# Progressive stamping die set for a shield cover

**Who needs it**
- Press shops that make small steel shield covers from coil need a die that turns strip into finished covers in one press.
- Volume: 12 die sets a year.

**The cover**
- 0.4 mm mild steel, 75 × 27 mm. A 3.2 mm flange stands up along each long side.
- Four 3 mm vents on a 39 × 13 mm pattern.
- Burr at most 0.05 mm; flanges within 1° of square.

**Output**
- One cover a stroke, at 120 strokes a minute.
- At least 250,000 strokes between regrinds.
- Covers and scrap leave separately.

**Press and feeder**
- 600 kN press, 35 mm stroke, shut height adjustable from 220 to 290 mm.
- Bolster and ram have 18 mm T-slots for M16 bolts, running along the feed, 360 mm apart.
- The feeder takes strip up to 120 mm wide and steps of up to 50 mm. Its feed line adjusts from 110 to 160 mm above the bolster.
- Air at 6 bar comes through 8 mm tube.
- The press has its own guards.

**Size and handling**
- Closed, within 500 × 900 mm in plan.
- At most 500 kg, lifted by M12 eye bolts.

**Setting up and service**
- The halves must not close the wrong way round.
- A new strip threads itself when the feeder pushes it in.
- Parts that flex at every stroke, and so may break, can be changed on the bench without stripping the whole die.
- Surroundings: oil mist, metal dust, constant vibration.

**Who makes it**
- A tool room that builds and fits each die by hand.
- Its hardening furnace and wire-cutting machine take plates up to 450 mm long.

The designer's answer:

## What the cover asks of the strip

The flat blank is 75 × 32 mm. I lay it across the strip and leave 3.5 mm between blanks, so the pitch is 32 + 3.5 = 35.5 mm. Beyond each end of the cover come a 2 mm trim cut, 2 mm of metal, a 3 mm pilot hole and a 4.5 mm edge. That makes the strip 98 mm wide.

The order is: pierce pilot holes, trim, slot the carrier, bend to 45°, bend to 90°, pierce vents, cut off. From the slots on, idle stations leave room for inserts and screws. A 3.5 mm tie at each end carries the cover until the cut-off.

At 300 N/mm² shear strength, each millimetre of cut takes 0.4 × 300 = 120 N:

- trim: 286 mm, with the web's two ends counted as if cut, 34.3 kN
- two slots: 84 mm, 10.1 kN
- six round holes: 56.5 mm, 6.8 kN
- two ties: 7 mm, 0.8 kN

The sum is 52 kN. The bends add an estimated 4 kN, still to be tested.

## The main choices

| Question | Chosen | Alternative | Why it loses |
|---|---|---|---|
| Cover on the strip | Across, pitch 35.5 mm | Lengthwise | Pitch 75 + 3.5 = 78.5 mm; the feeder stops at 50 |
| Hardened plates | Two modules, 274.5 and 399.5 mm long | One 675 mm plate | Furnace and wire-cutter take 450 mm |
| Stripper | Sprung and guided | Fixed bridge over the strip | Can't press the cover down while its flanges are wiped up |
| Main guides | Preloaded balls | Plain 32 mm bush, H6/g5 | Up to 0.018 mm play a side, nearly half the cutting clearance |
| Way out for covers | Ramp to the far end | Drop into the scrap tunnel | Covers and scrap mix |

## Keeping punch and die in line

Cutting clearance is 0.04 mm a side, 10% of the strip. Six 32 mm pillars guide the halves. Pillar and bush tracks are each held to ±0.0035 mm, so the balls' 0.010 mm preload stays between 0.003 and 0.017 mm.

The outer pillars would accept an upper half turned end for end. The middle pair sits at 350 and 322 mm, and would then miss by 4 mm. A cage has only about 0.5 mm a side in its bush, so the die can't close.

Ten 20 mm sub-guide pins line up strippers, holders and die plates. The pins reach 65 mm below the stripper face. With the press open that face is 31.5 mm above the die, so they never leave their bushes in work.

## Lifting, bending and cutting off

Forty grooved lifters carry the strip 4 mm above the die face, over the 3.2 mm bending ribs. They are at most 42 mm apart along the feed. At the mouth, two tongues of a leaf spring raise a new strip to 4.1 mm, level with the grooves. Closing the press pushes everything down.

The first bending ribs lean at 45°, the second stand upright. The final pad is 26.2 mm wide in a 27 mm gap, which leaves exactly one strip thickness a side.

Pilots reach their full diameter 3 mm ahead of the piercing and trimming punches. These enter the die by 1.5 mm. The cut-off punch enters by 3 mm and pushes the cover through a 2.5 mm land. Two sprung pins then push the oiled cover off the punch.

## Springs and stops

There are 28 die springs of 50 N/mm, 89 mm long when free and 75 mm as fitted. The preload is 28 × 14 × 50 = 19.6 kN, and 24.5 kN shut. The entry module's eight give 5.6 kN, 12% of its 46.7 kN cutting force. The exit module has twenty, because it also holds the covers down for bending.

Six pairs of stop posts set the shut height. Should the whole 600 kN land on them evenly, each 462 mm² contact ring sees 100,000 / 462 = 216 N/mm².

## Height and the two ways out

The lower half stacks 30 + 55 + 20 + 25 = 130 mm. The upper half stacks 50 + 16 + 20 + 4 + 18 + 22 = 130 mm, with a 4 mm gap for the stripper's travel. Closing takes up 3.5 mm, so the die shuts at 256.5 mm.

The parallels leave a tunnel 124 mm wide and 30 mm high. Slugs fall into it, and a 4 mm air jet blows them towards the entry; those from the vents land behind the jet and depend on the air it draws in. Covers slide down a 30° ramp in the shoe and off a sheet chute at the far end.

## Materials and processes

At twelve a year everything is cut from stock; no piece needs its own tooling, apart from electrodes for spark-eroded reliefs.

| Pieces | Material | Process | What it asks |
|---|---|---|---|
| Shoes, parallels | C45 | Mill, bore, grind | Guide seats jig-ground after the faces |
| Die, punch and stripper plates, with backings | D2 | Mill, drill, harden, grind; wire-cut fitted windows | Threads before hardening; windows right through |
| Die inserts, stripper pads | D2 | Mill, harden, wire-cut, grind; spark-erode the shaped reliefs | Short land, relief below; polished ribs |
| Punches, pilots | M2 | Trim and slot: harden, wire-cut, grind; cut-off: mill, harden, grind; round: turn, harden, grind | One section for shaped punches |
| Lifters, ejector and shedder pins | O1 | Turn, harden, grind | Headed ends |
| Rails | O1 | Mill, harden, grind | Lead-in at the mouth |
| Pillars, guide bushes, sub-guides | 100Cr6 | Turn, harden, grind | Lead-in chamfers |
| Stop posts; cage stoppers; guard sleeves | C45 | Turn; grind posts in sets | Equal post length |
| Shelf, guard blocks | C45 | Mill | Plain prisms |
| Chute, sensor flags | S355 | Laser, bend | One bend each |
| Entry leaf spring | Spring steel | Laser, bend | 4 mm inside radius on 0.8 mm sheet |

Ball cages, coil springs, screws, plugs, dowels, the air fitting and the swivel eye bolts are bought.

## Order of assembly

1. Fit the die once without shoe dowels. Set the die plates to the pitch, line up the holders through the sub-guides, then ream the shoes through the plates.
2. Press pillars and dowels into the lower shoe. Build each die plate with its inserts and backing, and screw it down.
3. Load lifters, ejectors, springs and plugs from below. Add chute, parallels, rails, leaf spring, shelf, guards, stops and the air fitting.
4. Press guide bushes and dowels into the upper shoe. Build the punch holders, with punches and backings, onto it, and add its stop posts. Slide on the strippers, then fit shoulder screws, die springs and plugs.
5. Fit the cages, lower the upper half and try the cut on paper.

## Check against the brief

| Target | Verdict |
|---|---|
| Cover size and vents | Drawn to size, at most 0.08 mm over at the ties (see Tie cuts); to be measured on first parts |
| Burr 0.05 mm | To be tested |
| Flanges within 1° | Missed: the flanges spring back, and nothing overbends them (see Springback) |
| One cover a stroke, 120 a minute | One a stroke met; speed to be tested |
| 250,000 strokes between regrinds | To be tested |
| Separate exits | Separate paths; slug clearing by air, and leading the two carrier strips away above the chute, to be tested |
| 600 kN | Met: 52 + 24.5 + about 4 = 81 kN |
| 35 mm stroke | Met: the balls grip from 81.6 mm above shut, and the open die's sub-guide pins reach 65 − 31.5 = 33.5 mm below the die face |
| Shut height 220–290 mm | Met: 256.5 mm |
| T-slots 360 mm apart | Met: 18 mm clamp slots take bolts from 353 mm apart |
| Feeder | Met: 98 mm strip, 35.5 mm step, strip 134 mm above the bolster |
| Air | Met: push-in fitting for 8 mm tube |
| 500 × 900 mm | Met: 405 × 793 mm, with rails and chute |
| 500 kg, M12 eye bolts | Met: about 430 kg, on the M12 swivel eye bolts that must go with the die; plain ones won't do (see Lifting) |
| Closes one way only | Met |
| Strip threads itself | Heights agree; to be tested |
| Springs changed on the bench | Met: through plugs, or by taking off the cut-off punch, cage stoppers or shelf |
| Plates up to 450 mm | Met: 399.5 mm |
| Oil mist, dust, vibration | Plugs, cage stoppers and shoulder screws get thread locker; to be tested |

Weak spots I accept, save where a change or a question is named:

- **Lifting.** The threads lie in the ends, so slings pull the eye bolts sideways, where a plain M12 one holds about 170 kg; two slings may have to carry 430 / 2 = 215 kg each. Slings that slope by 45° make that 215 / cos 45° = 304 kg. So four M12 swivel eye bolts, each rated for at least 310 kg sideways, must go with the die; the model has only their threads so far. Screw them into the lower shoe, and use a beam that holds the slings clear of the upper half. The shoes' threads lie at mid-thickness, where the bolts' collars, 30 mm across and more, seat fully; 13 mm from the inner face, they would overhang by 2 mm.
- **Tie cuts.** Ties cut 0.5 mm outside the trimmed ends would leave stubs, and a cover 76 mm long. So the cut-off punch is 75 mm long, and over 4.5 mm at each tie its insert stands only the cutting clearance away: the cover measures at most 75 + 2 × 0.04 = 75.08 mm there. Beside the ties the insert stands back another 0.5 mm, clear of the trimmed ends. Where the two cuts meet, slivers have to be tested for.
- **Stacked errors.** Plays of 0.010 in the stripper, 0.0075 in the sub-guides and 0.005 mm in the insert seat use 0.0225 of the 0.04 mm clearance. Position errors could use the rest, so inserts and punches are ground to their windows as measured.
- **Off-centre cutting.** The cutting force acts about 210 mm towards the entry from the shoe's middle. The T-slots let the setter shift the die along the feed. How far the bolster allows that, and what off-centre load the press bears, must be asked of the buyer.
- **Springback.** The upright ribs don't overbend the flanges. Thin mild steel often springs back more than 1°, so the last bending insert and its pad must overbend; a trial bend has to give the angle.
- **Pierce inserts.** Their heels hold them from below, so changing one means lifting the entry die plate.
- **Misfeeds.** The die plates have seats for sensors, but the sensors aren't included, so nothing in the die stops the press. They must be chosen, and their link to the press settled with the buyer, before release.

The overbend and the misfeed sensors aren't in the model that follows, and hold up its release.

design.py (build123d, millimetres) builds the pieces and their assembly, and ends with product, the parts list, where each made piece names the folder of its shop programs. Its other words: bodies: what moves as one, the first standing still; joins: how the copies of a body hold; joints: a tree, each at 0 in the pose drawn; after: joints that move first; loose: taken away before the rest moves; stops: copies that meet at the end of a range; followers: pushed along until they touch; springs: their two ends; order: each copy with the way it comes from, and how far; show: about six seconds of the product at work; part_of: the larger machine; limbs: a latch, tab or flap that bends as part of its piece; yearly: how many are made in a year; spec: the ratings, loads, sizes and flows of such a product; turn: leaves its place by turning; tolerances: datums, sizes and fits that matter, by piece. Part 1 of 2:

FILE: design.py
"""Two-module progressive die for a shield cover, lying open: lower half left, upper half face up on the right.

The strip runs along +y. Places are given for the lower half; turned() gives them on the upturned upper half.
"""
import math

from build123d import *


# Strip layout: pierce, trim, slot, bend to 45 and 90 degrees, pierce vents, cut off; the stations between them are idle
STRIP_W, STRIP_T = 98, 0.4
PITCH, FIRST_Y, PILOT_X = 35.5, 37.5, 43
COVER_L, COVER_W, BLANK_W, FLANGE_H = 75, 27, 32, 3.2
PIERCE_D, TRIM_LEG, SLOT = 3, 2, (3, 18)
TIE_EDGE, END_ROOM = 4.5, 0.5  # the cut-off insert cuts a tie flush over this width, and stands back from the trimmed ends beside it
CUT_PLAY, GUIDE_PLAY, SEAT_PLAY = 0.04, 0.01, 0.005  # a side: punch in die, punch in stripper, punch or insert in its seat
BORE_POSITION, WINDOW_PLACE, WALL_PLACE = 0.017, 0.008, 0.005  # of ground guide bores, windows, and inserts and punches
SLIDE_PLAY, TIGHT = 0.02, 0.02  # a side: sprung pins, and press fits of the main guides
LAND, RELIEF, SINKER_R = 4, 0.5, 0.8  # cutting land, and the room a side under it with its corners
LEG_RELIEF = 0.6  # holder and stripper take the trim punch by its web and the outsides of its legs, whose insides are free
LIFT, TRAVEL, ENTRY = 4, 3.5, 1.5  # strip lift, stripper travel, punch in the die


def row(n):
    """y of pilot row n; the covers lie between the rows, at n + 0.5."""
    return FIRST_Y + n * PITCH


def pairs(x, ys):
    return [(side * x, y) for y in ys for side in (-1, 1)]


def turned(points):
    return [(-x, y) for x, y in points]


def on(module, points):
    return [(x, y) for x, y in points if module[0] < y < module[1]]


# Plates
SHOE_W, SHOE_L, PLATE_W, EDGE = 405, 685, 250, 1
BREAK = 0.3  # chamfer on the rims of counterbores and recesses that a hand meets
SEAM_Y, SEAM_GAP = 280, 1  # the plates' ends are left as hardened, and each stripper moves on its own
ENTRY_SIDE, EXIT_SIDE = (5, SEAM_Y - SEAM_GAP / 2), (SEAM_Y + SEAM_GAP / 2, 680)  # the two modules, from y to y
PARALLEL_T, PARALLEL_IN, LOWER_T, DIE_BACK_T, DIE_T = 30, 62, 55, 20, 25
UPPER_T, PUNCH_BACK_T, HOLDER_T, GAP, STRIPPER_BACK_T, STRIPPER_T = 50, 16, 20, 4, 18, 22
Z_SHOE = PARALLEL_T + LOWER_T
Z_DIE = Z_SHOE + DIE_BACK_T
Z_FACE = Z_DIE + DIE_T
Z_HOLDER = UPPER_T + PUNCH_BACK_T
Z_STRIPPER_BACK = Z_HOLDER + HOLDER_T + GAP
Z_STRIPPER = Z_STRIPPER_BACK + STRIPPER_BACK_T
Z_STRIPPER_FACE = Z_STRIPPER + STRIPPER_T
SHUT_HEIGHT = Z_FACE + Z_STRIPPER_FACE - TRAVEL
UPPER_X = 412  # from shoe to shoe, as they lie

# Screws by thread: pitch, clearance hole, counterbore and its depth
SCREW = {4: (0.7, 4.5, 8, 5), 5: (0.8, 5.5, 9.5, 5.5), 6: (1, 6.6, 11, 7), 8: (1.25, 9, 14, 9), 12: (1.75, 13.5, 20, 13)}
CORE = {4: 3.3, 5: 4.2, 6: 5, 8: 6.8, 12: 10.2}
TAP_DEPTH = {4: 12, 5: 13, 6: 12, 8: 18, 12: 24}

# Main guides: die post 32 with 4 mm balls; the middle pair is set off, so that the die shuts one way only
GUIDE_X = 158
PILLARS = pairs(GUIDE_X, (40, 628)) + [(-GUIDE_X, 350), (GUIDE_X, 322)]
PILLAR_D, COLLAR_D, COLLAR_H = 32, 42, 4
PILLAR_H, PILLAR_LEAD, PILLAR_BORE_L, PILLAR_TAP = 152, 4, 72, 14
BALL_D, BALL_SHOWS, BALLS_ROUND, BALL_ROWS, ROW_PITCH = 4, 2.8, 20, 20, 4.6
CAGE_ID, CAGE_OD, CAGE_L, CAGE_SPRING_L = 32.6, 39, 100, 100
ROW_ZS = [CAGE_L / 2 + (n - (BALL_ROWS - 1) / 2) * ROW_PITCH for n in range(BALL_ROWS)]
CAGE_WIRE, CAGE_COIL_D, CAGE_COILS = 2, 36, 5.5
BUSH_OD, BUSH_H, BUSH_SEAT_D, BUSH_SEAT_L, BUSH_MOUTH = 55, 60, 50, 45, 1
BALL_PRELOAD, TRACK_BAND = 0.01, 0.0035  # pillar and bush keep within the band, each way, where the balls roll
SEAT_POSITION = 0.025  # of the jig-ground seats of pillars and bushes
BUSH_ID = PILLAR_D + 2 * BALL_D - BALL_PRELOAD
BUSH_FREE_D, BUSH_LEAD = 40.5, 4  # the balls run free where the press fit closes the bore
RELIEF_R, RELIEF_DEPTH = 1, 0.4  # grinding relief under a collar
CAP_D, CAP_T, CAP_SPIGOT, DISH_D, DISH = 38, 3, 5, 33, 1
ROD_D, ROD_HEAD_D, ROD_HEAD_H, ROD_NECK_D, ROD_NECK_L = 7, 9.5, 4, 3.8, 1.5
GLAND_L, GLAND_SLOT, ROD_SLOT = 12, 2, 1
Z_CAGE = Z_SHOE + COLLAR_H + CAGE_SPRING_L
Z_GLAND = Z_SHOE + PILLAR_H - GLAND_L
ROD_L = Z_CAGE + CAGE_L - CAP_SPIGOT - Z_GLAND
ROD_THREAD_L = CAP_SPIGOT + CAP_T - DISH
# A cage rolls half as far as its bush, from where the full bore meets the highest balls on the pillar's full diameter
Z_GRIP = max(Z_CAGE + z for z in ROW_ZS if Z_CAGE + z <= Z_SHOE + PILLAR_H - PILLAR_LEAD)
CAGE_STROKE = (Z_GRIP - (SHUT_HEIGHT - UPPER_T - BUSH_H + BUSH_LEAD)) / 2

# Sub-guides and stop posts
SIDE_X, CORNER_X = 100, 104
SUB_GUIDES = pairs(SIDE_X, (45, 320, 485, 642)) + [(-SIDE_X, 239), (SIDE_X, 219)]
PIN_D, PIN_OUT, PIN_ROOM, SUB_BUSH_D = 20, 65, 22, 26
PIN_COLLAR_D, PIN_COLLAR_H, PIN_TAIL = 23, 5, 52  # the tails centre a stripper before it meets pilots and punches
SUB_BORE, SUB_SEAT = PIN_D + 0.025, SUB_BUSH_D + 0.015  # the press fit closes the bore to 0.015 of play
SUB_HEAD_D, SUB_HEAD_H, SUB_HEAD_ROOM, OIL_W, OIL_D = 29, 3, 30, 2, 21.2  # head and oil grooves of a bush
BREATHER_W, BREATHER_DEPTH, BREATHER_IN = 8, 3, PARALLEL_IN - 2.5  # grooves that vent and drain the pins' holes into the tunnel
STOPS = pairs(GUIDE_X, (150, 546)) + [(-GUIDE_X, 302), (GUIDE_X, 386)]
STOP_D, LOWER_STOP_H = 30, Z_FACE - Z_SHOE
UPPER_STOP_H = SHUT_HEIGHT - Z_FACE - UPPER_T
STOP_SINK = {LOWER_STOP_H: 10, UPPER_STOP_H: 11.5}

# Fastenings
CORNER_SCREWS = pairs(CORNER_X, (18, 266, 294, 668))
SIDE_SCREWS = CORNER_SCREWS + pairs(SIDE_X, (78, 143, 353, 402, 453, 537, 610)) + [(-SIDE_X, 207), (SIDE_X, 190)]
DIE_SCREWS = SIDE_SCREWS + [(0, y) for y in (18, 125, 266, 294)]
BRIDGE_SCREWS = [(0, 661)]  # over the part ramp; its thread is in the die backing
HOLDER_SCREWS = CORNER_SCREWS + pairs(SIDE_X, (143, 402, 537))
DOWEL_D, DOWELS = 10, pairs(SIDE_X, (99, 374, 590)) + [(-SIDE_X, 184), (SIDE_X, 169)]
DOWEL_SEAT, KNOCK_OUT_D = 15.2, 6.8  # in shoes and strippers a dowel's seat ends at a shoulder, so that it can't wander
DOWEL_ROOM = 11  # in the punch backings, whose holes move in hardening
DOWEL_SLIP = DOWEL_D + 0.12  # in the stripper backings, which have only clearance holes to keep in place
PARALLEL_SCREWS = pairs(184, [20 + 213 * i for i in range(4)])
PARALLEL_KNOCK_OUTS = sorted({(abs(x), y) for x, y in DOWELS})
CLAMP_W, CLAMP_DEPTH, CLAMP_YS = 18, 35, (100, 572)  # slots for the M16 bolts of a T-slot 18
CLAMPS = pairs(SHOE_W / 2, CLAMP_YS)
EYE_X = 125  # M12 threads for eye bolts, at mid-thickness in both ends
AIR_X, AIR_Z = -28, 18
PORT_D, PORT_PITCH, PORT_L, PORT_CORE, PORT_CORE_L = 9.73, 0.907, 9, 8.8, 16  # G1/8 port, ISO 228
# The air rises from the port, passes the scrap chutes in a groove under the die backing, and drops to the jet
AIR_W, AIR_DEPTH, AIR_RISER, AIR_LANE_X, AIR_DROP, AIR_DROP_Z = 5, 4, (AIR_X, 12.5), -70, (-12, 266), 15
# The jet draws air through the whole tunnel between the parallels, and blows all slugs out at the entry end
JET_D, JET_DIP = 4, math.radians(30)
JET_MOUTH, JET_L = (AIR_DROP[0], AIR_DROP[1] - AIR_Z / math.tan(JET_DIP), 0), AIR_Z / math.sin(JET_DIP)
JET_IN = (0, math.cos(JET_DIP), math.sin(JET_DIP))
JET_NOTCH, JET_NOTCH_R, JET_SPOT = (8, 18), 3.5, 7  # the floor of a notch lies square to the jet, so that its drill starts true

# Stations
HOLE_PUNCHES = pairs(PILOT_X, [row(0)])
TRIM_AT, CUT_OFF_AT, VENT_AT = (0, row(1)), (0, row(16.5)), (0, row(14.5))
SLOTS = pairs(PILOT_X, [row(2.5)])
VENT_PATTERN = pairs(19.5, (-6.5, 6.5))
VENTS = [(x, VENT_AT[1] + y) for x, y in VENT_PATTERN]
PILOT_HOLES = pairs(PILOT_X, [row(n) for n in range(2, 16)])
PILOTS = pairs(PILOT_X, [row(n) for n in (1, 2, 4, 6, 8, 10, 12, 14, 16)])
PIERCE_INSERT, CUT_INSERT, FLAT_INSERT, BEND_INSERT, VENT_INSERT = (12, 13), (92, 46), (74, 32), (COVER_L + 1, 39), (74, 135)
INSERT_R, CUT_INSERT_R, PIERCE_OFF = 1, 4, 1
PIERCE_INSERTS = pairs(PILOT_X - PIERCE_OFF, [row(0)])
HEEL, HEEL_H, HEEL_ROOM = (3, 8), 4, (8, 12)  # a heel on its inner side holds a pierce insert down
HEELS = pairs(PILOT_X - PIERCE_OFF - PIERCE_INSERT[0] / 2, [row(0)])
FLAT_STATIONS = [(0, row(4.5)), (0, row(5.5))]
PREBEND_AT, IDLE_AT, BEND_AT, VENT_INSERT_AT = (0, row(8.5)), (0, row(9.5)), (0, row(10.5)), (0, 528.5)
PREBEND_RIB, BEND_RIB = (2, 2), (FLANGE_H, 0)  # height of the ribs, and how far their flanks lean out
RIB_OUT, RIB_R = 17.5, 2 * STRIP_T  # the flanges slide over a polished radius
VENT_HOLES = [(x, y - VENT_INSERT_AT[1]) for x, y in VENTS]
MARK_D, MARK_DEPTH = 8, 0.5
MARKS = [(x, row(12.5) + y - VENT_INSERT_AT[1]) for x, y in VENT_PATTERN + [(0, VENT_PATTERN[-1][1])]]
INSERT_TAPS, TRIM_TAPS, VENT_TAPS = pairs(22, [0]), [(0, -12), (0, 12)], [(0, -55), (0, 55)]
INSERT_SCREWS = [(x, at[1] + y) for places, taps in ((FLAT_STATIONS + [PREBEND_AT, IDLE_AT, BEND_AT], INSERT_TAPS),
                                                     ([TRIM_AT], TRIM_TAPS), ([VENT_INSERT_AT], VENT_TAPS))
                 for at in places for x, y in taps]
CUT_OFF_TAPS = [(0, -19), (0, 19)]
CUT_OFF_SCREWS = [(x, CUT_OFF_AT[1] + y) for x, y in CUT_OFF_TAPS]
TIE_SCREWS = pairs(42.5, [y for _, y in FLAT_STATIONS])
NOTCH, NOTCH_DEPTH, NOTCH_YS = (34, 23), 10, (120.5, 427)  # seats for misfeed sensors
PART_HOLE, PART_LAND = (COVER_L + 2 * (END_ROOM + CUT_PLAY), COVER_W + 0.6), 2.5  # the punch pushes the cover right through the land
SLUG_D, SLUG_ROOM = 5, 1.5
# The holes under the pilots step inward in backing and shoe, away from the lifters' plugs
PILOT_DROPS, PILOT_DRAINS = (pairs(PILOT_X - step, [y for _, y in PILOTS[::2]]) for step in (0.5, 2))
TRIM_CHUTE, SLOT_CHUTE, CHUTE_R = (84, 38), (9, 23), 4
# The covers slide down a ramp in the shoe and over a sheet chute, out at the exit end and clear of the tunnel
RAMP_W, RAMP_Y, RAMP_DIP = 82, CUT_OFF_AT[1] - 16, math.radians(30)
CHUTE_W, CHUTE_T, CHUTE_FROM, CHUTE_BEND, CHUTE_L, CHUTE_DIP = 120, 2, SHOE_L - 17, SHOE_L + 3, 50, 20
CHUTE_SCREWS = pairs(50, [SHOE_L - 9])

# Strip guides
LIFTERS = pairs(52, [24, 55, 78, 106, 148, *map(row, range(4, 7)), 289, *map(row, range(8, 18)), 661])
LIFTER_D, LIFTER_OUT, GROOVE_D, GROOVE_W, GROOVE_LEAD = 8, 10, 5.6, 1.5, 0.7
LIFTER_HEAD_D, LIFTER_HEAD_H, LIFTER_ROOM, PLUG_L, PLUG_IN, PLUG_TAP = 10, 4, 10.5, 12, 1, 18
LIFTER_SINK = 0.5  # shut, the grooves stand this far under the die face, so that they can't nip the strip
EJECTORS, EJECTOR_D, EJECTOR_L = pairs(9, [BEND_AT[1]]), 6, DIE_T + LIFT  # they push the bent cover out from between the ribs
EJECTOR_HOLES = [(x, 0) for x, _ in EJECTORS]
SPRUNG = LIFTERS + EJECTORS
LIFTER_SPRING_L = Z_DIE - LIFTER_HEAD_H - PARALLEL_T - PLUG_IN - PLUG_L
BLOCK, BLOCK_OFF, BLOCK_R, GUARD_D, GUARD_H = (18, 12), 3, 2.5, 8.5, 6
BLOCK_SINK, BLOCK_PLAY = 1, 0.1  # a shallow seat keeps a block from turning on its screw
BLOCKS = [(-63, row(n + 0.5)) for n in (8, 9, 10, 12, 13, 14, 16)]
BLOCK_SCREWS = [(x - BLOCK_OFF, y) for x, y in BLOCKS]
GUARDS = ([(64, y) for y in [y for _, y in BLOCKS[:-1]] + [458, 591, 639]]
          + pairs(54, [40]) + pairs(58, (116, 138)) + pairs(60, [670]))
RAIL_T, RAIL_IN, RAIL_STEP, RAIL_OUT = 8, STRIP_W / 2 + 0.2, 59, 74
RAIL_FRONT, RAIL_NOSE, RAIL_END, RAIL_LEAD, RAIL_R, RAIL_EDGE = -58, 11, 62, (2, 10), 3.5, 0.8
RAIL_X = (RAIL_STEP + RAIL_OUT) / 2
RAIL_SCREWS, RAIL_PINS, SHELF_SCREWS = pairs(RAIL_X, (24, 47)), pairs(RAIL_X, (13, 57)), pairs(60, (-13, -40))
RAIL_PIN_D, SHELF_T = 4, 6
# The skids are two tongues of a leaf spring. They raise the strip to the lifters' grooves, and under some 3 N each
# they lie down on the shelf, flush with the die face, when the stripper brings the strip down
SKID_X, SKID_W, SKID_T, SKID_BAND = 40, 6, 0.8, 5
SKID_BEND, SKID_L, SKID_RISE, SKID_R = -49, 52, 4.5, 4  # the rise, in degrees

# Punches and strippers
PUNCH_L = Z_STRIPPER_FACE - Z_HOLDER - TRAVEL + ENTRY
CUT_OFF_L, PILOT_L = PUNCH_L + 1.5, PUNCH_L + 5
FORM_W, FORM_R = COVER_W - 2 * STRIP_T, STRIP_T  # face and edges of a bending pad; the flanges are wiped without play
ENTER_W = COVER_W - 2  # face of what enters the bent cover, clear of its flanges
CUT_OFF = (COVER_L, ENTER_W)
SHEDDER_HOLES, SHED_OUT = pairs(10, [0]), 1  # two sprung pins push the oiled cover off the cut-off punch
SHEDDERS = [(x, CUT_OFF_AT[1]) for x, _ in SHEDDER_HOLES]
SHEDDER_SEAT = CUT_OFF_L + SHED_OUT - EJECTOR_L
SHEDDER_SPRING_L = SHEDDER_SEAT - LIFTER_HEAD_H
ROUND_PUNCHES = HOLE_PUNCHES + VENTS
SHANK_D, SHANK_L, HEAD_D, HEAD_H, NOSE_D, NOSE_L = 4, 48, 5.5, 5, 1, 2
PILOT_D = PIERCE_D - 0.02
SHANK_ROOM, SHANK_SINK, HEAD_ROOM = 4.5, 13, 6
CROSS_PIN_D, CROSS_PIN_L, CROSS_PIN_Z, CROSS_ROOM = 3, 10, 4.5, (6, 10.6)  # they hang the thin punches in the holder
TRIM_PINS, PUNCH_TAPS, PUNCH_TAP = pairs(25, [0]), pairs(22, [0]), 14
CROSS_PINS = [(x, TRIM_AT[1]) for x, _ in TRIM_PINS]
PUNCH_SCREWS = [(x, CUT_OFF_AT[1]) for x, _ in PUNCH_TAPS]
CHANNEL_W, CHANNEL = STRIP_W + 2, STRIP_T - 0.05
PAD, PAD_STEP = (BEND_INSERT[0] + 1, PITCH), FLANGE_H + 0.3
PAD_T = STRIPPER_T - CHANNEL
FORM_PADS = [FLAT_STATIONS[1], PREBEND_AT, BEND_AT]
PLAIN_PADS = [(0, row(n + 0.5)) for n in (9, 11, 12, 13, 15)]
PAD_SCREWS = FORM_PADS + PLAIN_PADS + [VENT_AT]
PAD_WINDOW_AT, PAD_WINDOW = (0, row(12)), (PAD[0], 8 * PITCH)
FLANGE_ROOM = (PAD[0] + 4, PITCH + 2)
LIFTER_RECESS, GUARD_RECESS, BLOCK_RECESS, RECESS_DEPTH, RECESS_R = 9.5, 11, (20, 15), 12, 3.5
LIFTER_RECESS_DEPTH, RAIL_ROOM = LIFTER_OUT - LIFT - LIFTER_SINK, 1.5
BOLTS = pairs(72, (101, 186, 357, 609)) + [(-72, 441), (72, 503)]
BOLT_D, BOLT_L, BOLT_HEAD_D, BOLT_HEAD_H, BOLT_THREAD_L, BOLT_ROOM, BOLT_SINK_D = 10, 80, 16, 7, 13, 11, 17.5  # ISO 7379
DIE_SPRINGS = (pairs(70, (40, row(1), 143, 240, 310, 400, 472, 556, 650))
               + pairs(28, [row(n + 0.5) for n in range(7, 12)]))  # the inner ones give the bending force
SPRING_D, SPRING_ID, SPRING_BORE, SPRING_PLUG_D, SPRING_PLUG_PITCH, SPRING_PLUG_IN = 20, 10, 20.5, 22, 1.5, 3
DIE_SPRING_L = Z_STRIPPER_BACK - SPRING_PLUG_IN - PLUG_L
PRY, PRY_DEPTH = 12, 2  # slots for a lever, between a stripper and its backing
FLAG_YS, FLAG_L, FLAG_W, FLAG_H, FLAG_T, FLAG_HOLE_Z, FLAG_TAP = (252, 470), 55, 20, 18, 3, 11, 10

BASE = (Align.CENTER, Align.CENTER, Align.MIN)


# Features, which work on the part being built, and the outlines for them
def holes(points, d, z0, z1):
    if points:
        with Locations(*[(x, y, min(z0, z1)) for x, y in points]):
            Cylinder(d / 2, abs(z1 - z0), align=BASE, mode=Mode.SUBTRACT)


def tapped(points, m, z, way=-1, depth=None):
    """Blind threads from the face at z; the core hole goes three pitches deeper."""
    depth = depth or TAP_DEPTH[m]
    holes(points, m, z, z + way * depth)
    holes(points, CORE[m], z, z + way * (depth + 3 * SCREW[m][0]))


def counterbored(points, m, z_head, z_far):
    _, clear, sink_d, sink = SCREW[m]
    holes(points, clear, z_head, z_far)
    holes(points, sink_d, z_head, z_head + (sink if z_far > z_head else -sink))


def end_taps(xs, z):
    for y, way in ((0, 1), (SHOE_L, -1)):
        with Locations(*[Plane((x, y, z), z_dir=(0, way, 0)) for x in xs]):
            Cylinder(12 / 2, TAP_DEPTH[12], align=BASE, mode=Mode.SUBTRACT)
            Cylinder(CORE[12] / 2, TAP_DEPTH[12] + 3 * SCREW[12][0], align=BASE, mode=Mode.SUBTRACT)


def prism(outlines, z0, z1, mode=Mode.SUBTRACT, plane=Plane.XY):
    """Extrudes outlines, each a list of corners (x, y) or (x, y, radius), from z0 to z1 over a plane."""
    for outline in outlines:
        with BuildSketch(plane.offset(z0)) as sketch:
            Polygon(*[corner[:2] for corner in outline], align=None)
            for x, y, *r in outline:
                if any(r):
                    fillet(sketch.vertices().sort_by_distance((x, y))[0], *r)
        extrude(sketch.sketch, z1 - z0, dir=plane.z_dir, mode=mode)


def rect(size, at=(0, 0), r=0, grow=0):
    w, l = size[0] / 2 + grow, size[1] / 2 + grow
    return [(at[0] + sx * w, at[1] + sy * l, r) for sx, sy in ((-1, -1), (1, -1), (1, 1), (-1, 1))]


def trim_outline(at=(0, 0), grow=0, r=0.3, relief=0):
    """The H that is cut between two covers; its legs stop short, and leave the ties. The relief widens them inward."""
    inner, outer = COVER_L / 2 - grow - relief, COVER_L / 2 + TRIM_LEG + grow
    web, leg = (PITCH - BLANK_W) / 2 + grow, BLANK_W / 2 + grow
    half = [(inner, -web), (inner, -leg), (outer, -leg), (outer, leg), (inner, leg), (inner, web)]
    return [(at[0] + side * x, at[1] + side * y, r) for side in (1, -1) for x, y in half]


def shaped_punches(module, grow, relief=0):
    """Outlines of a module's shaped punches."""
    if module == EXIT_SIDE:
        return [rect(CUT_OFF, CUT_OFF_AT, 0.3, grow)]
    return [trim_outline(TRIM_AT, grow, relief=relief)] + [rect(SLOT, at, 1, grow) for at in SLOTS]


def punch_seats(module):
    return shaped_punches(module, SEAT_PLAY, LEG_RELIEF)


def stripper_windows(module):
    return shaped_punches(module, GUIDE_PLAY, LEG_RELIEF) + [pad_window(module)]


def pilot_gaps(module):
    """The holes round the first pilots open into the trim punch's window, and leave no thin wall."""
    return [rect((5, 4), at, 1.8) for at in on(module, pairs(PILOT_X - 2.5, [TRIM_AT[1]]))]


def walls(outlines):
    """The sides of square-cornered outlines, each as its two corners with the ones before and after; not those that open into a neighbour."""
    def inside(x, y, outline):
        return len(outline) == 4 and outline[0][0] < x < outline[2][0] and outline[0][1] < y < outline[2][1]

    sides = [(outline, [outline[i + n] for n in (-3, -2, -1, 0)]) for outline in outlines for i in range(len(outline))]
    return [side for outline, side in sides if not any(inside(*middle(side), other) for other in outlines if other is not outline)]


def middle(wall):
    return [(a + b) / 2 for a, b in zip(wall[1][:2], wall[2][:2])]


# Outlines of the pieces that fit in windows
FITTED = {"Pierce insert": rect(PIERCE_INSERT, r=INSERT_R), "Flat insert": rect(FLAT_INSERT, r=INSERT_R), "Vent insert": rect(VENT_INSERT, r=INSERT_R),
          **dict.fromkeys(("Trim insert", "Cut-off insert"), rect(CUT_INSERT, r=CUT_INSERT_R)),
          **dict.fromkeys(("Prebend insert", "Bend insert"), rect(BEND_INSERT, r=INSERT_R)),
          **dict.fromkeys(("Form pad", "Plain pad", "Vent pad"), rect(PAD, r=0.3)),
          "Trim punch": trim_outline(), "Slot punch": rect(SLOT, r=1), "Cut-off punch": rect(CUT_OFF, r=0.3)}


def cross_pin_pockets(module):
    return ([rect(CROSS_ROOM, at, 2.5) for at in on(module, CROSS_PINS)]
            + [rect(CROSS_ROOM[::-1], at, 2.5) for at in on(module, SLOTS)])


def insert_seats(module):
    if module == EXIT_SIDE:
        return [*[rect(BEND_INSERT, at, INSERT_R, SEAT_PLAY) for at in (PREBEND_AT, BEND_AT)],
                rect((FLAT_INSERT[0], PITCH), IDLE_AT, INSERT_R, SEAT_PLAY),
                rect(VENT_INSERT, VENT_INSERT_AT, INSERT_R, SEAT_PLAY), rect(CUT_INSERT, CUT_OFF_AT, CUT_INSERT_R, SEAT_PLAY)]
    return ([rect(CUT_INSERT, TRIM_AT, CUT_INSERT_R, SEAT_PLAY)]
            + [rect(PIERCE_INSERT, at, INSERT_R, SEAT_PLAY) for at in PIERCE_INSERTS]
            + [rect(FLAT_INSERT, at, INSERT_R, SEAT_PLAY) for at in FLAT_STATIONS])


def slot_dies(module):
    return [rect(SLOT, at, 1, CUT_PLAY) for at in on(module, SLOTS)]


def slug_windows(module):
    if module == EXIT_SIDE:
        return [rect(PART_HOLE, CUT_OFF_AT, 1, SLUG_ROOM)]
    return shaped_punches(module, SLUG_ROOM)


def heel_pockets(module):
    return [rect(HEEL_ROOM, at, 2.5) for at in on(module, HEELS)]


def block_seats(module):
    return [rect(BLOCK, at, BLOCK_R, BLOCK_PLAY) for at in on(module, BLOCKS)]


def pry_slots(module):
    return [rect((2 * PRY, 2 * PRY), at, RECESS_R) for at in zip((PLATE_W / 2, -PLATE_W / 2), module)]


def pad_window(module):
    return rect(PAD_WINDOW, PAD_WINDOW_AT, 0.3, SEAT_PLAY) if module == EXIT_SIDE else rect(PAD, FORM_PADS[0], 0.3, SEAT_PLAY)


def notch(module):
    at = on(module, [(PLATE_W / 2, y) for y in NOTCH_YS])[0]
    return rect((2 * NOTCH[0], NOTCH[1]), at, RECESS_R)


def rail_pockets():
    """Two overlapping pockets a side, open to the front edge."""
    spans = ((RAIL_STEP, RAIL_END), (RAIL_IN, RAIL_NOSE))
    return [rect((RAIL_OUT - x, y + 10), (side * (RAIL_OUT + x) / 2, (y - 10) / 2), RECESS_R, RAIL_ROOM)
            for side in (-1, 1) for x, y in spans]


def diamond(at, size):
    return [(at[0] + dx * size, at[1] + dy * size) for dx, dy in ((1, 0), (0, 1), (-1, 0), (0, -1))]


def clamp_slots(places, t):
    """Round-ended slots, chamfered along both rims and down their mouths."""
    for z, grow, depth, taper in ((0, 0, t, 0), (0, EDGE, EDGE, 45), (t, EDGE, -EDGE, 45)):
        with BuildSketch(Plane.XY.offset(z)) as sketch:
            with Locations(*places):
                SlotOverall(2 * (CLAMP_DEPTH + grow), CLAMP_W + 2 * grow)
        extrude(sketch.sketch, depth, taper=taper, mode=Mode.SUBTRACT)
    prism([diamond(at, CLAMP_W / 2 + EDGE) for at in places], 0, t)


def chutes():
    return [rect(TRIM_CHUTE, TRIM_AT, CHUTE_R)] + [rect(SLOT_CHUTE, at, CHUTE_R) for at in SLOTS]


def groove(a, b, width):
    """A straight groove along x or y, round the places a and b."""
    return rect((abs(b[0] - a[0]), abs(b[1] - a[1])), ((a[0] + b[0]) / 2, (a[1] + b[1]) / 2), 0.4 * width, width / 2)


def air_grooves():
    way = [AIR_RISER, (AIR_LANE_X, AIR_RISER[1]), (AIR_LANE_X, AIR_DROP[1]), AIR_DROP]
    return [groove(a, b, AIR_W) for a, b in zip(way, way[1:])]


def jet_notch():
    """Seen along the jet: as much room over it as beside it, and open underneath."""
    return rect(JET_NOTCH, (0, (JET_NOTCH[1] - JET_NOTCH[0]) / 2), JET_NOTCH_R)


def breathers():
    return [groove((x, y), (math.copysign(BREATHER_IN + BREATHER_W / 2, x), y), BREATHER_W) for x, y in SUB_GUIDES]


def bent_leg(start, bend, length, angle, t, r):
    """Side view (y, z) of sheet that lies flat from start to bend, and then rises by an angle."""
    a = math.radians(angle)
    y, z = bend + length * math.cos(a), length * math.sin(a)
    return [(start, 0), (bend, 0, r + t), (y, z), (y - t * math.sin(a), z + t * math.cos(a)), (bend - t * math.tan(a / 2), t, r), (start, t)]


def slab(width, ends, t, x=0):
    """A plate with all its edges chamfered."""
    with Locations((x, sum(ends) / 2)):
        block = Box(width, ends[1] - ends[0], t, align=BASE, mode=Mode.PRIVATE)
    add(block.chamfer(EDGE, None, block.edges().filter_by(Axis.Z, reverse=True)))
    prism([diamond((x + side, y), EDGE) for side, y in pairs(width / 2, ends)], 0, t)


def turned_part(profile):
    """Revolves a profile of (diameter, z) corners about z."""
    with BuildSketch(Plane.XZ) as sketch:
        Polygon(*[(d / 2, z) for d, z in profile], align=None)
    revolve(sketch.sketch, Axis.Z)


def grinding_relief(d, z=-RELIEF_R):
    """A round-bottomed groove in a seat of diameter d, beside a shoulder."""
    with BuildSketch(Plane.XZ) as sketch:
        with Locations((d / 2 - RELIEF_DEPTH + 2 * RELIEF_R, z)):
            SlotOverall(4 * RELIEF_R, 2 * RELIEF_R)
    revolve(sketch.sketch, Axis.Z, mode=Mode.SUBTRACT)


# Lower half
def make_lower_shoe():
    t = LOWER_T
    with BuildPart() as part:
        slab(SHOE_W, (0, SHOE_L), t)
        clamp_slots(CLAMPS, t)
        prism(chutes(), 0, t)
        holes(PILLARS, PILLAR_D, 0, t)
        holes(SUB_GUIDES, PIN_ROOM, 0, t)
        holes(DOWELS, DOWEL_D, t - DOWEL_SEAT, t)
        holes(DOWELS, KNOCK_OUT_D, 0, t)
        prism(breathers(), 0, BREATHER_DEPTH)
        holes(ROUND_PUNCHES + PILOT_DRAINS, SLUG_D + 1, 0, t)
        holes(INSERT_SCREWS + CUT_OFF_SCREWS, SCREW[5][2], 0, t)  # a key reaches the screws of the inserts
        prism([[(RAMP_Y, t), (SHOE_L, t - (SHOE_L - RAMP_Y) * math.tan(RAMP_DIP)), (SHOE_L, t)]], -RAMP_W / 2, RAMP_W / 2, plane=Plane.YZ)
        tapped(CHUTE_SCREWS, 5, 0, 1)
        holes(SPRUNG, CORE[12], 0, t)
        holes(SPRUNG, 12, 0, PLUG_TAP)
        tapped(DIE_SCREWS + STOPS, 8, t)
        counterbored(PARALLEL_SCREWS, 12, t, 0)
        with Locations(*[(x, y, t - BREAK) for x, y in PARALLEL_SCREWS]):
            Cone(SCREW[12][2] / 2, SCREW[12][2] / 2 + BREAK, BREAK, align=BASE, mode=Mode.SUBTRACT)
        end_taps((-EYE_X, EYE_X), t / 2)
        with Locations(Plane((AIR_X, 0, AIR_Z), z_dir=(0, 1, 0))):
            for d, depth in ((PORT_D, PORT_L), (PORT_CORE, PORT_CORE_L)):
                Cylinder(d / 2, depth, align=BASE, mode=Mode.SUBTRACT)
        holes([AIR_RISER], AIR_W, AIR_Z, t)
        prism(air_grooves(), t - AIR_DEPTH, t)
        holes([AIR_DROP], AIR_W, AIR_DROP_Z, t)
        jet = Plane(JET_MOUTH, x_dir=(1, 0, 0), z_dir=JET_IN)
        prism([jet_notch()], -JET_L, JET_SPOT, plane=jet)
        with Locations(jet):
            Cylinder(JET_D / 2, 2 * JET_L, mode=Mode.SUBTRACT)
    return part.part


def make_part_chute():  # upside down
    with BuildPart() as part:
        prism([bent_leg(CHUTE_FROM, CHUTE_BEND, CHUTE_L, CHUTE_DIP, CHUTE_T, CHUTE_T)], -CHUTE_W / 2, CHUTE_W / 2, Mode.ADD, Plane.YZ)
        holes(CHUTE_SCREWS, SCREW[5][1], 0, CHUTE_T)
    return part.part


def make_parallel():
    with BuildPart() as part:
        slab(SHOE_W / 2 - PARALLEL_IN, (0, SHOE_L), PARALLEL_T, (SHOE_W / 2 + PARALLEL_IN) / 2)
        clamp_slots(CLAMPS[1::2], PARALLEL_T)
        holes(PARALLEL_SCREWS[1::2], 12, 0, PARALLEL_T)
        holes(PARALLEL_KNOCK_OUTS, KNOCK_OUT_D, 0, PARALLEL_T)
        end_taps([EYE_X], PARALLEL_T / 2)
    return part.part


def die_backing(module):
    t = DIE_BACK_T
    with BuildPart() as part:
        slab(PLATE_W, module, t)
        prism(slug_windows(module), 0, t)
        holes(on(module, SUB_GUIDES), PIN_ROOM, 0, t)
        holes(on(module, DOWELS), DOWEL_D + 0.5, 0, t)
        holes(on(module, DIE_SCREWS), SCREW[8][1], 0, t)
        holes(on(module, SPRUNG), LIFTER_ROOM, 0, t)
        holes(on(module, ROUND_PUNCHES + PILOT_DROPS), SLUG_D, 0, t)
        holes(on(module, TIE_SCREWS), 4, 0, t)
        holes(on(module, BRIDGE_SCREWS), 8, 0, t)
        holes(on(module, CUT_OFF_SCREWS), SCREW[4][1], 0, t)
        counterbored(on(module, INSERT_SCREWS), 5, 0, t)
    return part.part


def die_plate(module):
    t = DIE_T
    with BuildPart() as part:
        slab(PLATE_W, module, t)
        prism(insert_seats(module) + slot_dies(module), 0, t)
        prism([rect(SLOT, at, 1, RELIEF) for at in on(module, SLOTS)], 0, t - LAND)
        prism([notch(module)], t - NOTCH_DEPTH, t)
        prism(heel_pockets(module), 0, HEEL_H)
        prism(block_seats(module), t - BLOCK_SINK, t)
        holes(on(module, SUB_GUIDES), SUB_BUSH_D, 0, t)
        holes(on(module, SUB_GUIDES), SUB_HEAD_ROOM, 0, SUB_HEAD_H)
        holes(on(module, DOWELS), DOWEL_D, 0, t)
        holes(on(module, LIFTERS), LIFTER_D + 2 * SLIDE_PLAY, 0, t)
        die_holes(on(module, PILOT_HOLES))
        holes(on(module, RAIL_PINS), RAIL_PIN_D, 0, t)
        counterbored(on(module, DIE_SCREWS + BRIDGE_SCREWS), 8, t, 0)
        counterbored(on(module, TIE_SCREWS), 4, t, 0)
        tapped(on(module, RAIL_SCREWS + BLOCK_SCREWS + GUARDS), 5, t)
    return part.part


def make_entry_die_backing():
    return die_backing(ENTRY_SIDE)


def make_exit_die_backing():
    return die_backing(EXIT_SIDE)


def make_entry_die_plate():
    return die_plate(ENTRY_SIDE)


def make_exit_die_plate():
    return die_plate(EXIT_SIDE)


def die_holes(points):
    holes(points, PIERCE_D + 2 * CUT_PLAY, 0, DIE_T)
    holes(points, PIERCE_D + 2 * RELIEF, 0, DIE_T - LAND)


def make_pierce_insert():
    with BuildPart() as part:
        prism([rect(PIERCE_INSERT, r=INSERT_R)], 0, DIE_T, Mode.ADD)
        prism([rect(HEEL, (-PIERCE_INSERT[0] / 2, 0))], 0, HEEL_H, Mode.ADD)
        die_holes([(PIERCE_OFF, 0)])
    return part.part


def make_trim_insert():
    with BuildPart() as part:
        prism([rect(CUT_INSERT, r=CUT_INSERT_R)], 0, DIE_T, Mode.ADD)
        prism([trim_outline(grow=CUT_PLAY)], 0, DIE_T)
        prism([trim_outline(grow=RELIEF, r=SINKER_R)], 0, DIE_T - LAND)
        holes(pairs(PILOT_X, [0]), PIERCE_D + 2 * CUT_PLAY, 0, DIE_T)
        tapped(TRIM_TAPS, 5, 0, 1)
    return part.part


def make_flat_insert():
    with BuildPart() as part:
        prism([rect(FLAT_INSERT, r=INSERT_R)], 0, DIE_T, Mode.ADD)
        tapped(INSERT_TAPS, 5, 0, 1)
    return part.part


def rib_cuts(height, lean):
    """What is cut away between and beside the two ribs that wipe the flanges up."""
    top, above, inner, outer = DIE_T + height, DIE_T + height + 1, COVER_W / 2, BEND_INSERT[1]
    flank = [(inner, DIE_T, 0), (inner + lean, top, RIB_R), (inner + lean + 1, top, 0), (inner + lean + 1, above, 0)]
    return [flank + [(-y, z, r) for y, z, r in reversed(flank)],
            *[[(s * RIB_OUT, DIE_T), (s * outer, DIE_T), (s * outer, above), (s * RIB_OUT, above)] for s in (-1, 1)]]


def bend_insert(rib, ejectors=()):
    with BuildPart() as part:
        prism([rect(BEND_INSERT, r=INSERT_R)], 0, DIE_T + rib[0], Mode.ADD)
        prism(rib_cuts(*rib), -BEND_INSERT[0], BEND_INSERT[0], plane=Plane.YZ)
        holes(ejectors, EJECTOR_D + 2 * SLIDE_PLAY, 0, DIE_T)
        tapped(INSERT_TAPS, 5, 0, 1)
    return part.part


def make_prebend_insert():
    return bend_insert(PREBEND_RIB)


def make_bend_insert():
    return bend_insert(BEND_RIB, EJECTOR_HOLES)


def make_vent_insert():
    with BuildPart() as part:
        prism([rect(VENT_INSERT, r=INSERT_R)], 0, DIE_T, Mode.ADD)
        die_holes(VENT_HOLES)
        holes(MARKS, MARK_D, DIE_T - MARK_DEPTH, DIE_T)
        tapped(VENT_TAPS, 5, 0, 1)
    return part.part


def part_outline():
    """The hole for the cover, which closes in at the ties."""
    edge, back, tie, end = COVER_L / 2 + CUT_PLAY, PART_HOLE[0] / 2, TIE_EDGE / 2, PART_HOLE[1] / 2
    half = [(back, -end, 0.3), (back, -tie, 0.3), (edge, -tie, 0), (edge, tie, 0), (back, tie, 0.3), (back, end, 0.3)]
    return half + [(-x, -y, r) for x, y, r in half]


def make_cut_off_insert():
    with BuildPart() as part:
        prism([rect(CUT_INSERT, r=CUT_INSERT_R)], 0, DIE_T, Mode.ADD)
        prism([part_outline()], 0, DIE_T)
        prism([rect(PART_HOLE, r=SINKER_R, grow=RELIEF)], 0, DIE_T - PART_LAND)
        holes(pairs(PILOT_X, (-PITCH / 2, PITCH / 2)), PIERCE_D + 2 * CUT_PLAY, 0, DIE_T)
        tapped(CUT_OFF_TAPS, 4, 0, 1)
    return part.part


def make_pillar():
    seat, foot = PILLAR_D + 2 * TIGHT, 2 - LOWER_T
    with BuildPart() as part:
        turned_part([(0, foot), (seat - 2, foot), (seat, foot + 2), (seat, 0), (COLLAR_D, 0), (COLLAR_D, COLLAR_H - 1),
                     (COLLAR_D - 2, COLLAR_H), (PILLAR_D, COLLAR_H), (PILLAR_D, PILLAR_H - PILLAR_LEAD), (PILLAR_D - 2, PILLAR_H), (0, PILLAR_H)])
        grinding_relief(seat)
        grinding_relief(PILLAR_D, COLLAR_H + RELIEF_R)
        holes([(0, 0)], CORE[12], PILLAR_H - PILLAR_BORE_L, PILLAR_H)  # room for the stopper rod
        holes([(0, 0)], 12, PILLAR_H - PILLAR_TAP, PILLAR_H)
    return part.part


def make_stopper_gland():
    with BuildPart() as part:
        turned_part([(ROD_D + 0.2, 0), (10, 0), (12, 1), (12, GLAND_L - 1), (10, GLAND_L), (ROD_D + 0.2, GLAND_L)])
        prism([rect((GLAND_SLOT, 14))], GLAND_L - GLAND_SLOT, GLAND_L)
    return part.part


def make_stopper_rod():
    neck, end = ROD_L + ROD_NECK_L, ROD_L + ROD_THREAD_L
    with BuildPart() as part:
        turned_part([(0, -ROD_HEAD_H), (ROD_HEAD_D, -ROD_HEAD_H), (ROD_HEAD_D, 0), (ROD_D, 0), (ROD_D, ROD_L), (ROD_NECK_D, ROD_L),
                     (ROD_NECK_D, neck), (5, neck), (5, end - 0.5), (4, end), (0, end)])
        prism([rect((ROD_SLOT, ROD_D))], end - ROD_SLOT, end)  # a screwdriver turns the rod into the cap
    return part.part


def make_stopper_cap():
    spigot = CAGE_ID - 0.2
    with BuildPart() as part:
        turned_part([(5, -CAP_SPIGOT), (spigot - 1, -CAP_SPIGOT), (spigot, 0.5 - CAP_SPIGOT), (spigot, 0), (CAP_D, 0), (CAP_D, CAP_T - 0.5),
                     (CAP_D - 1, CAP_T), (DISH_D, CAP_T), (DISH_D, CAP_T - DISH), (5, CAP_T - DISH)])
    return part.part


def ball_places():
    return [Rot(Z=(i + n % 2 / 2) * 360 / BALLS_ROUND) * Location(((PILLAR_D + BALL_D) / 2, 0, z), (0, 90, 0))
            for n, z in enumerate(ROW_ZS) for i in range(BALLS_ROUND)]


def make_ball_cage():
    with BuildPart() as part:
        turned_part([(CAGE_ID, 0), (CAGE_OD - 1, 0), (CAGE_OD, 1), (CAGE_OD, CAGE_L - 1), (CAGE_OD - 1, CAGE_L), (CAGE_ID, CAGE_L)])
        with Locations(*ball_places()):
            Cylinder(BALL_SHOWS / 2, 2 * BALL_D, mode=Mode.SUBTRACT)
    return part.part


def make_cage_balls():
    with BuildPart() as ball:
        Sphere(BALL_D / 2)
        Cylinder(BALL_SHOWS / 2, 2 * BALL_D, mode=Mode.INTERSECT)
    return Compound([place * ball.solid() for place in ball_places()])


def tube(outer, inner, length):
    with BuildPart() as part:
        turned_part([(inner, 0), (outer, 0), (outer, length), (inner, length)])
    return part.part


def make_cage_spring():
    """Open coils that ease into two flat end coils."""
    def ramp(turn):
        return max(turn, 0) if abs(turn) > 0.2 else (turn + 0.2) ** 2 / 0.8

    pitch, flat = (CAGE_SPRING_L - CAGE_WIRE) / CAGE_COILS, 0.75
    turns = [i / 12 for i in range(int((CAGE_COILS + 2 * flat) * 12) + 1)]
    heights = [CAGE_WIRE / 2 + pitch * (ramp(turn - flat) - ramp(turn - flat - CAGE_COILS)) for turn in turns]
    with BuildPart() as part:
        with BuildLine() as path:
            Spline([Vector(CAGE_COIL_D / 2, 0, z).rotate(Axis.Z, 360 * turn) for turn, z in zip(turns, heights)])
        with BuildSketch(Plane(path.line @ 0, z_dir=path.line % 0)):
            Circle(CAGE_WIRE / 2)
        sweep()
    return part.part


def make_lifter_spring():
    return tube(9.5, 7.5, LIFTER_SPRING_L)


def make_ejector_spring():
    return tube(9.5, 6.3, LIFTER_SPRING_L)


def make_shedder_spring():
    return tube(9.5, 7.5, SHEDDER_SPRING_L)


def make_die_spring():
    return tube(SPRING_D, SPRING_ID, DIE_SPRING_L)


def oil_grooves(length):
    """Where the two grooves in a bush begin."""
    return [length * share - OIL_W / 2 for share in (0.3, 0.7)]


def sub_guide_bush(length):
    with BuildPart() as part:
        turned_part([(SUB_BORE, 0), (SUB_HEAD_D, 0), (SUB_HEAD_D, SUB_HEAD_H), (SUB_SEAT, SUB_HEAD_H), (SUB_SEAT, length - 1),
                     (SUB_SEAT - 1, length), (SUB_BORE + 1, length), (SUB_BORE, length - 0.5)])
        grinding_relief(SUB_SEAT, SUB_HEAD_H + RELIEF_R)
        for z in oil_grooves(length):
            holes(DATUM, OIL_D, z, z + OIL_W)
    return part.part


def make_die_bush():
    return sub_guide_bush(DIE_T)


def make_holder_bush():
    return sub_guide_bush(HOLDER_T)


def make_guide_lifter():
    low, high, lip_d, top = DIE_T + LIFT, DIE_T + LIFT + GROOVE_W, LIFTER_D - 2 * GROOVE_LEAD, DIE_T + LIFTER_OUT
    with BuildPart() as part:
        turned_part([(0, -LIFTER_HEAD_H), (LIFTER_HEAD_D, -LIFTER_HEAD_H), (LIFTER_HEAD_D, 0), (LIFTER_D, 0),
                     (LIFTER_D, low - GROOVE_LEAD), (lip_d, low), (GROOVE_D, low), (GROOVE_D, high), (lip_d, high), (LIFTER_D, high + GROOVE_LEAD),
                     (LIFTER_D, top - 0.5), (LIFTER_D - 1, top), (0, top)])
    return part.part


def make_ejector_pin():  # it also serves as shedder pin
    with BuildPart() as part:
        turned_part([(0, -LIFTER_HEAD_H), (LIFTER_HEAD_D, -LIFTER_HEAD_H), (LIFTER_HEAD_D, 0), (EJECTOR_D, 0), (EJECTOR_D, EJECTOR_L - 0.5),
                     (EJECTOR_D - 1, EJECTOR_L), (0, EJECTOR_L)])
    return part.part


def stop_post(height):
    with BuildPart() as part:
        turned_part([(0, 0), (STOP_D, 0), (STOP_D, height - 1), (STOP_D - 2, height), (0, height)])
        holes([(0, 0)], SCREW[8][1], 0, height)
        holes([(0, 0)], SCREW[8][2], height - STOP_SINK[height], height)
    return part.part


def make_lower_stop_post():
    return stop_post(LOWER_STOP_H)


def make_upper_stop_post():
    return stop_post(UPPER_STOP_H)


def make_guard_block():
    with BuildPart() as part:
        prism([rect(BLOCK, r=BLOCK_R)], -BLOCK_SINK, GUARD_H, Mode.ADD)
        holes([(-BLOCK_OFF, 0)], SCREW[5][1], -BLOCK_SINK, GUARD_H)
    return part.part


def make_guard_sleeve():
    return tube(GUARD_D, SCREW[5][1], GUARD_H)


def rail_outline(side):
    corners = [(RAIL_IN + RAIL_LEAD[0], RAIL_FRONT, 0), (RAIL_OUT, RAIL_FRONT, 1), (RAIL_OUT, RAIL_END, 1), (RAIL_STEP, RAIL_END, 1),
               (RAIL_STEP, RAIL_NOSE, RAIL_R), (RAIL_IN, RAIL_NOSE, 1), (RAIL_IN, RAIL_FRONT + RAIL_LEAD[1], 0)]
    return [(side * x, y, r) for x, y, r in corners][::side]


def beside(side, points):
    return [(x, y) for x, y in points if x * side > 0]


def rail(side):
    with BuildPart() as part:
        prism([rail_outline(side)], 0, RAIL_T, Mode.ADD)
        chamfer(part.edges().group_by(Axis.Z)[-1], RAIL_EDGE)
        counterbored(beside(side, RAIL_SCREWS), 5, RAIL_T, 0)
        holes(beside(side, RAIL_PINS), RAIL_PIN_D, 0, RAIL_T)
        holes(beside(side, SHELF_SCREWS), SCREW[4][1], 0, RAIL_T)
    return part.part


def make_left_rail():
    return rail(-1)


def make_right_rail():
    return rail(1)


SHELF = (2 * RAIL_OUT, ENTRY_SIDE[0] - RAIL_FRONT)
SHELF_Y = (ENTRY_SIDE[0] + RAIL_FRONT) / 2


def make_shelf():
    with BuildPart() as part:
        prism([rect(SHELF, (0, SHELF_Y), 1)], 0, SHELF_T, Mode.ADD)
        holes(SHELF_SCREWS, 4, 0, SHELF_T)
    return part.part


def skid_outline(tip):
    """A band along the shelf's front edge joins the tongues to two legs, which are clamped under the rails."""
    band, outer, inner = RAIL_FRONT + SKID_BAND, SKID_X + SKID_W / 2, SKID_X - SKID_W / 2
    half = [(RAIL_OUT, RAIL_FRONT, 1), (RAIL_OUT, ENTRY_SIDE[0], 1), (RAIL_IN, ENTRY_SIDE[0], 0), (RAIL_IN, band, 1.5),
            (outer, band, 1.5), (outer, tip, 0), (inner, tip, 0), (inner, band, 1.5)]
    return half + [(-x, y, r) for x, y, r in reversed(half)]


def make_skid_spring():
    root = SKID_BEND - 1
    with BuildPart() as part:
        prism([skid_outline(root)], 0, SKID_T, Mode.ADD)
        for x in (-SKID_X, SKID_X):
            prism([bent_leg(root, SKID_BEND, SKID_L, SKID_RISE, SKID_T, SKID_R)], x - SKID_W / 2, x + SKID_W / 2, Mode.ADD, Plane.YZ)
        holes(SHELF_SCREWS, SCREW[4][1], 0, SKID_T)
    return part.part


def make_air_fitting():  # G1/8 male, push-in 8
    with BuildPart() as part:
        turned_part([(JET_D, -7), (PORT_D, -7), (PORT_D, 0), (14, 0), (14, 8), (11, 8), (11, 20), (15, 26), (15, 36), (10, 36), (10, 33),
                     (12, 33), (12, 31), (8, 31), (8, 25), (JET_D, 25)])
        with BuildSketch():
            RegularPolygon(7.5, 6, major_radius=False)
            Circle(6, mode=Mode.SUBTRACT)
        extrude(amount=8)
    return part.part


def make_release_collar():
    with BuildPart() as part:
        turned_part([(8, -5), (12, -5), (12, -3), (10, -3), (10, 0), (15, 0), (15, 6), (13, 7), (8, 7)])
    return part.part


# Upper half, as it lies: face up
def make_upper_shoe():
    t = UPPER_T
    with BuildPart() as part:
        slab(SHOE_W, (0, SHOE_L), t)
        clamp_slots(CLAMPS, t)
        holes(turned(PILLARS), BUSH_SEAT_D, 0, t)
        holes(turned(DOWELS), DOWEL_D, t - DOWEL_SEAT, t)
        holes(turned(DOWELS + SUB_GUIDES), KNOCK_OUT_D, 0, t)  # those over the sub-guides take oil to the holder bushes
        holes(PUNCH_SCREWS, SCREW[6][2], 0, t)  # a key reaches the screws of the cut-off punch
        holes(DIE_SPRINGS, SPRING_BORE, 0, t)
        holes(DIE_SPRINGS, SPRING_PLUG_D, 0, PLUG_TAP)
        holes(turned(BOLTS), BOLT_ROOM, 0, t)
        holes(turned(BOLTS), BOLT_SINK_D, 0, Z_STRIPPER - BOLT_L)
        counterbored(HOLDER_SCREWS, 8, 0, t)
        tapped(turned(STOPS), 8, t)
        end_taps((-EYE_X, EYE_X), t / 2)
    return part.part

def make_guide_bush():
    seat = BUSH_SEAT_D + 2 * TIGHT
    with BuildPart() as part:
        turned_part([(BUSH_FREE_D, -BUSH_SEAT_L), (seat - 2, -BUSH_SEAT_L), (seat, 2 - BUSH_SEAT_L), (seat, 0), (BUSH_OD, 0), (BUSH_OD, BUSH_H - 1),
                     (BUSH_OD - 2, BUSH_H), (BUSH_ID + 2 * BUSH_MOUTH, BUSH_H), (BUSH_ID, BUSH_H - BUSH_LEAD),
                     (BUSH_ID, 2 * BUSH_LEAD), (BUSH_FREE_D, BUSH_LEAD)])
        grinding_relief(seat)
    return part.part


def punch_backing(module):
    t = PUNCH_BACK_T
    with BuildPart() as part:
        slab(PLATE_W, module, t)
        for points, d in ((SUB_GUIDES, PIN_ROOM), (DOWELS, DOWEL_ROOM), (HOLDER_SCREWS, SCREW[8][1]),
                          (BOLTS, BOLT_ROOM), (DIE_SPRINGS, PIN_ROOM)):
            holes(turned(on(module, points)), d, 0, t)
        counterbored(on(module, PUNCH_SCREWS), 6, 0, t)
    return part.part


def punch_holder(module):
    t = HOLDER_T
    with BuildPart() as part:
        slab(PLATE_W, module, t)
        prism(punch_seats(module), 0, t)
        prism(cross_pin_pockets(module), 0, CROSS_PIN_Z + CROSS_PIN_D / 2)
        holes(on(module, ROUND_PUNCHES + PILOTS), HEAD_ROOM, 0, HEAD_H)
        prism(pilot_gaps(module), 0, HEAD_H)
        holes(turned(on(module, SUB_GUIDES)), SUB_HEAD_ROOM, 0, SUB_HEAD_H)
        for points, d in ((SUB_GUIDES, SUB_BUSH_D), (DOWELS, DOWEL_D), (HOLDER_SCREWS, 8), (BOLTS, BOLT_ROOM),
                          (DIE_SPRINGS, SPRING_BORE), (ROUND_PUNCHES + PILOTS, SHANK_D + 2 * SEAT_PLAY)):
            holes(turned(on(module, points)), d, 0, t)
    return part.part
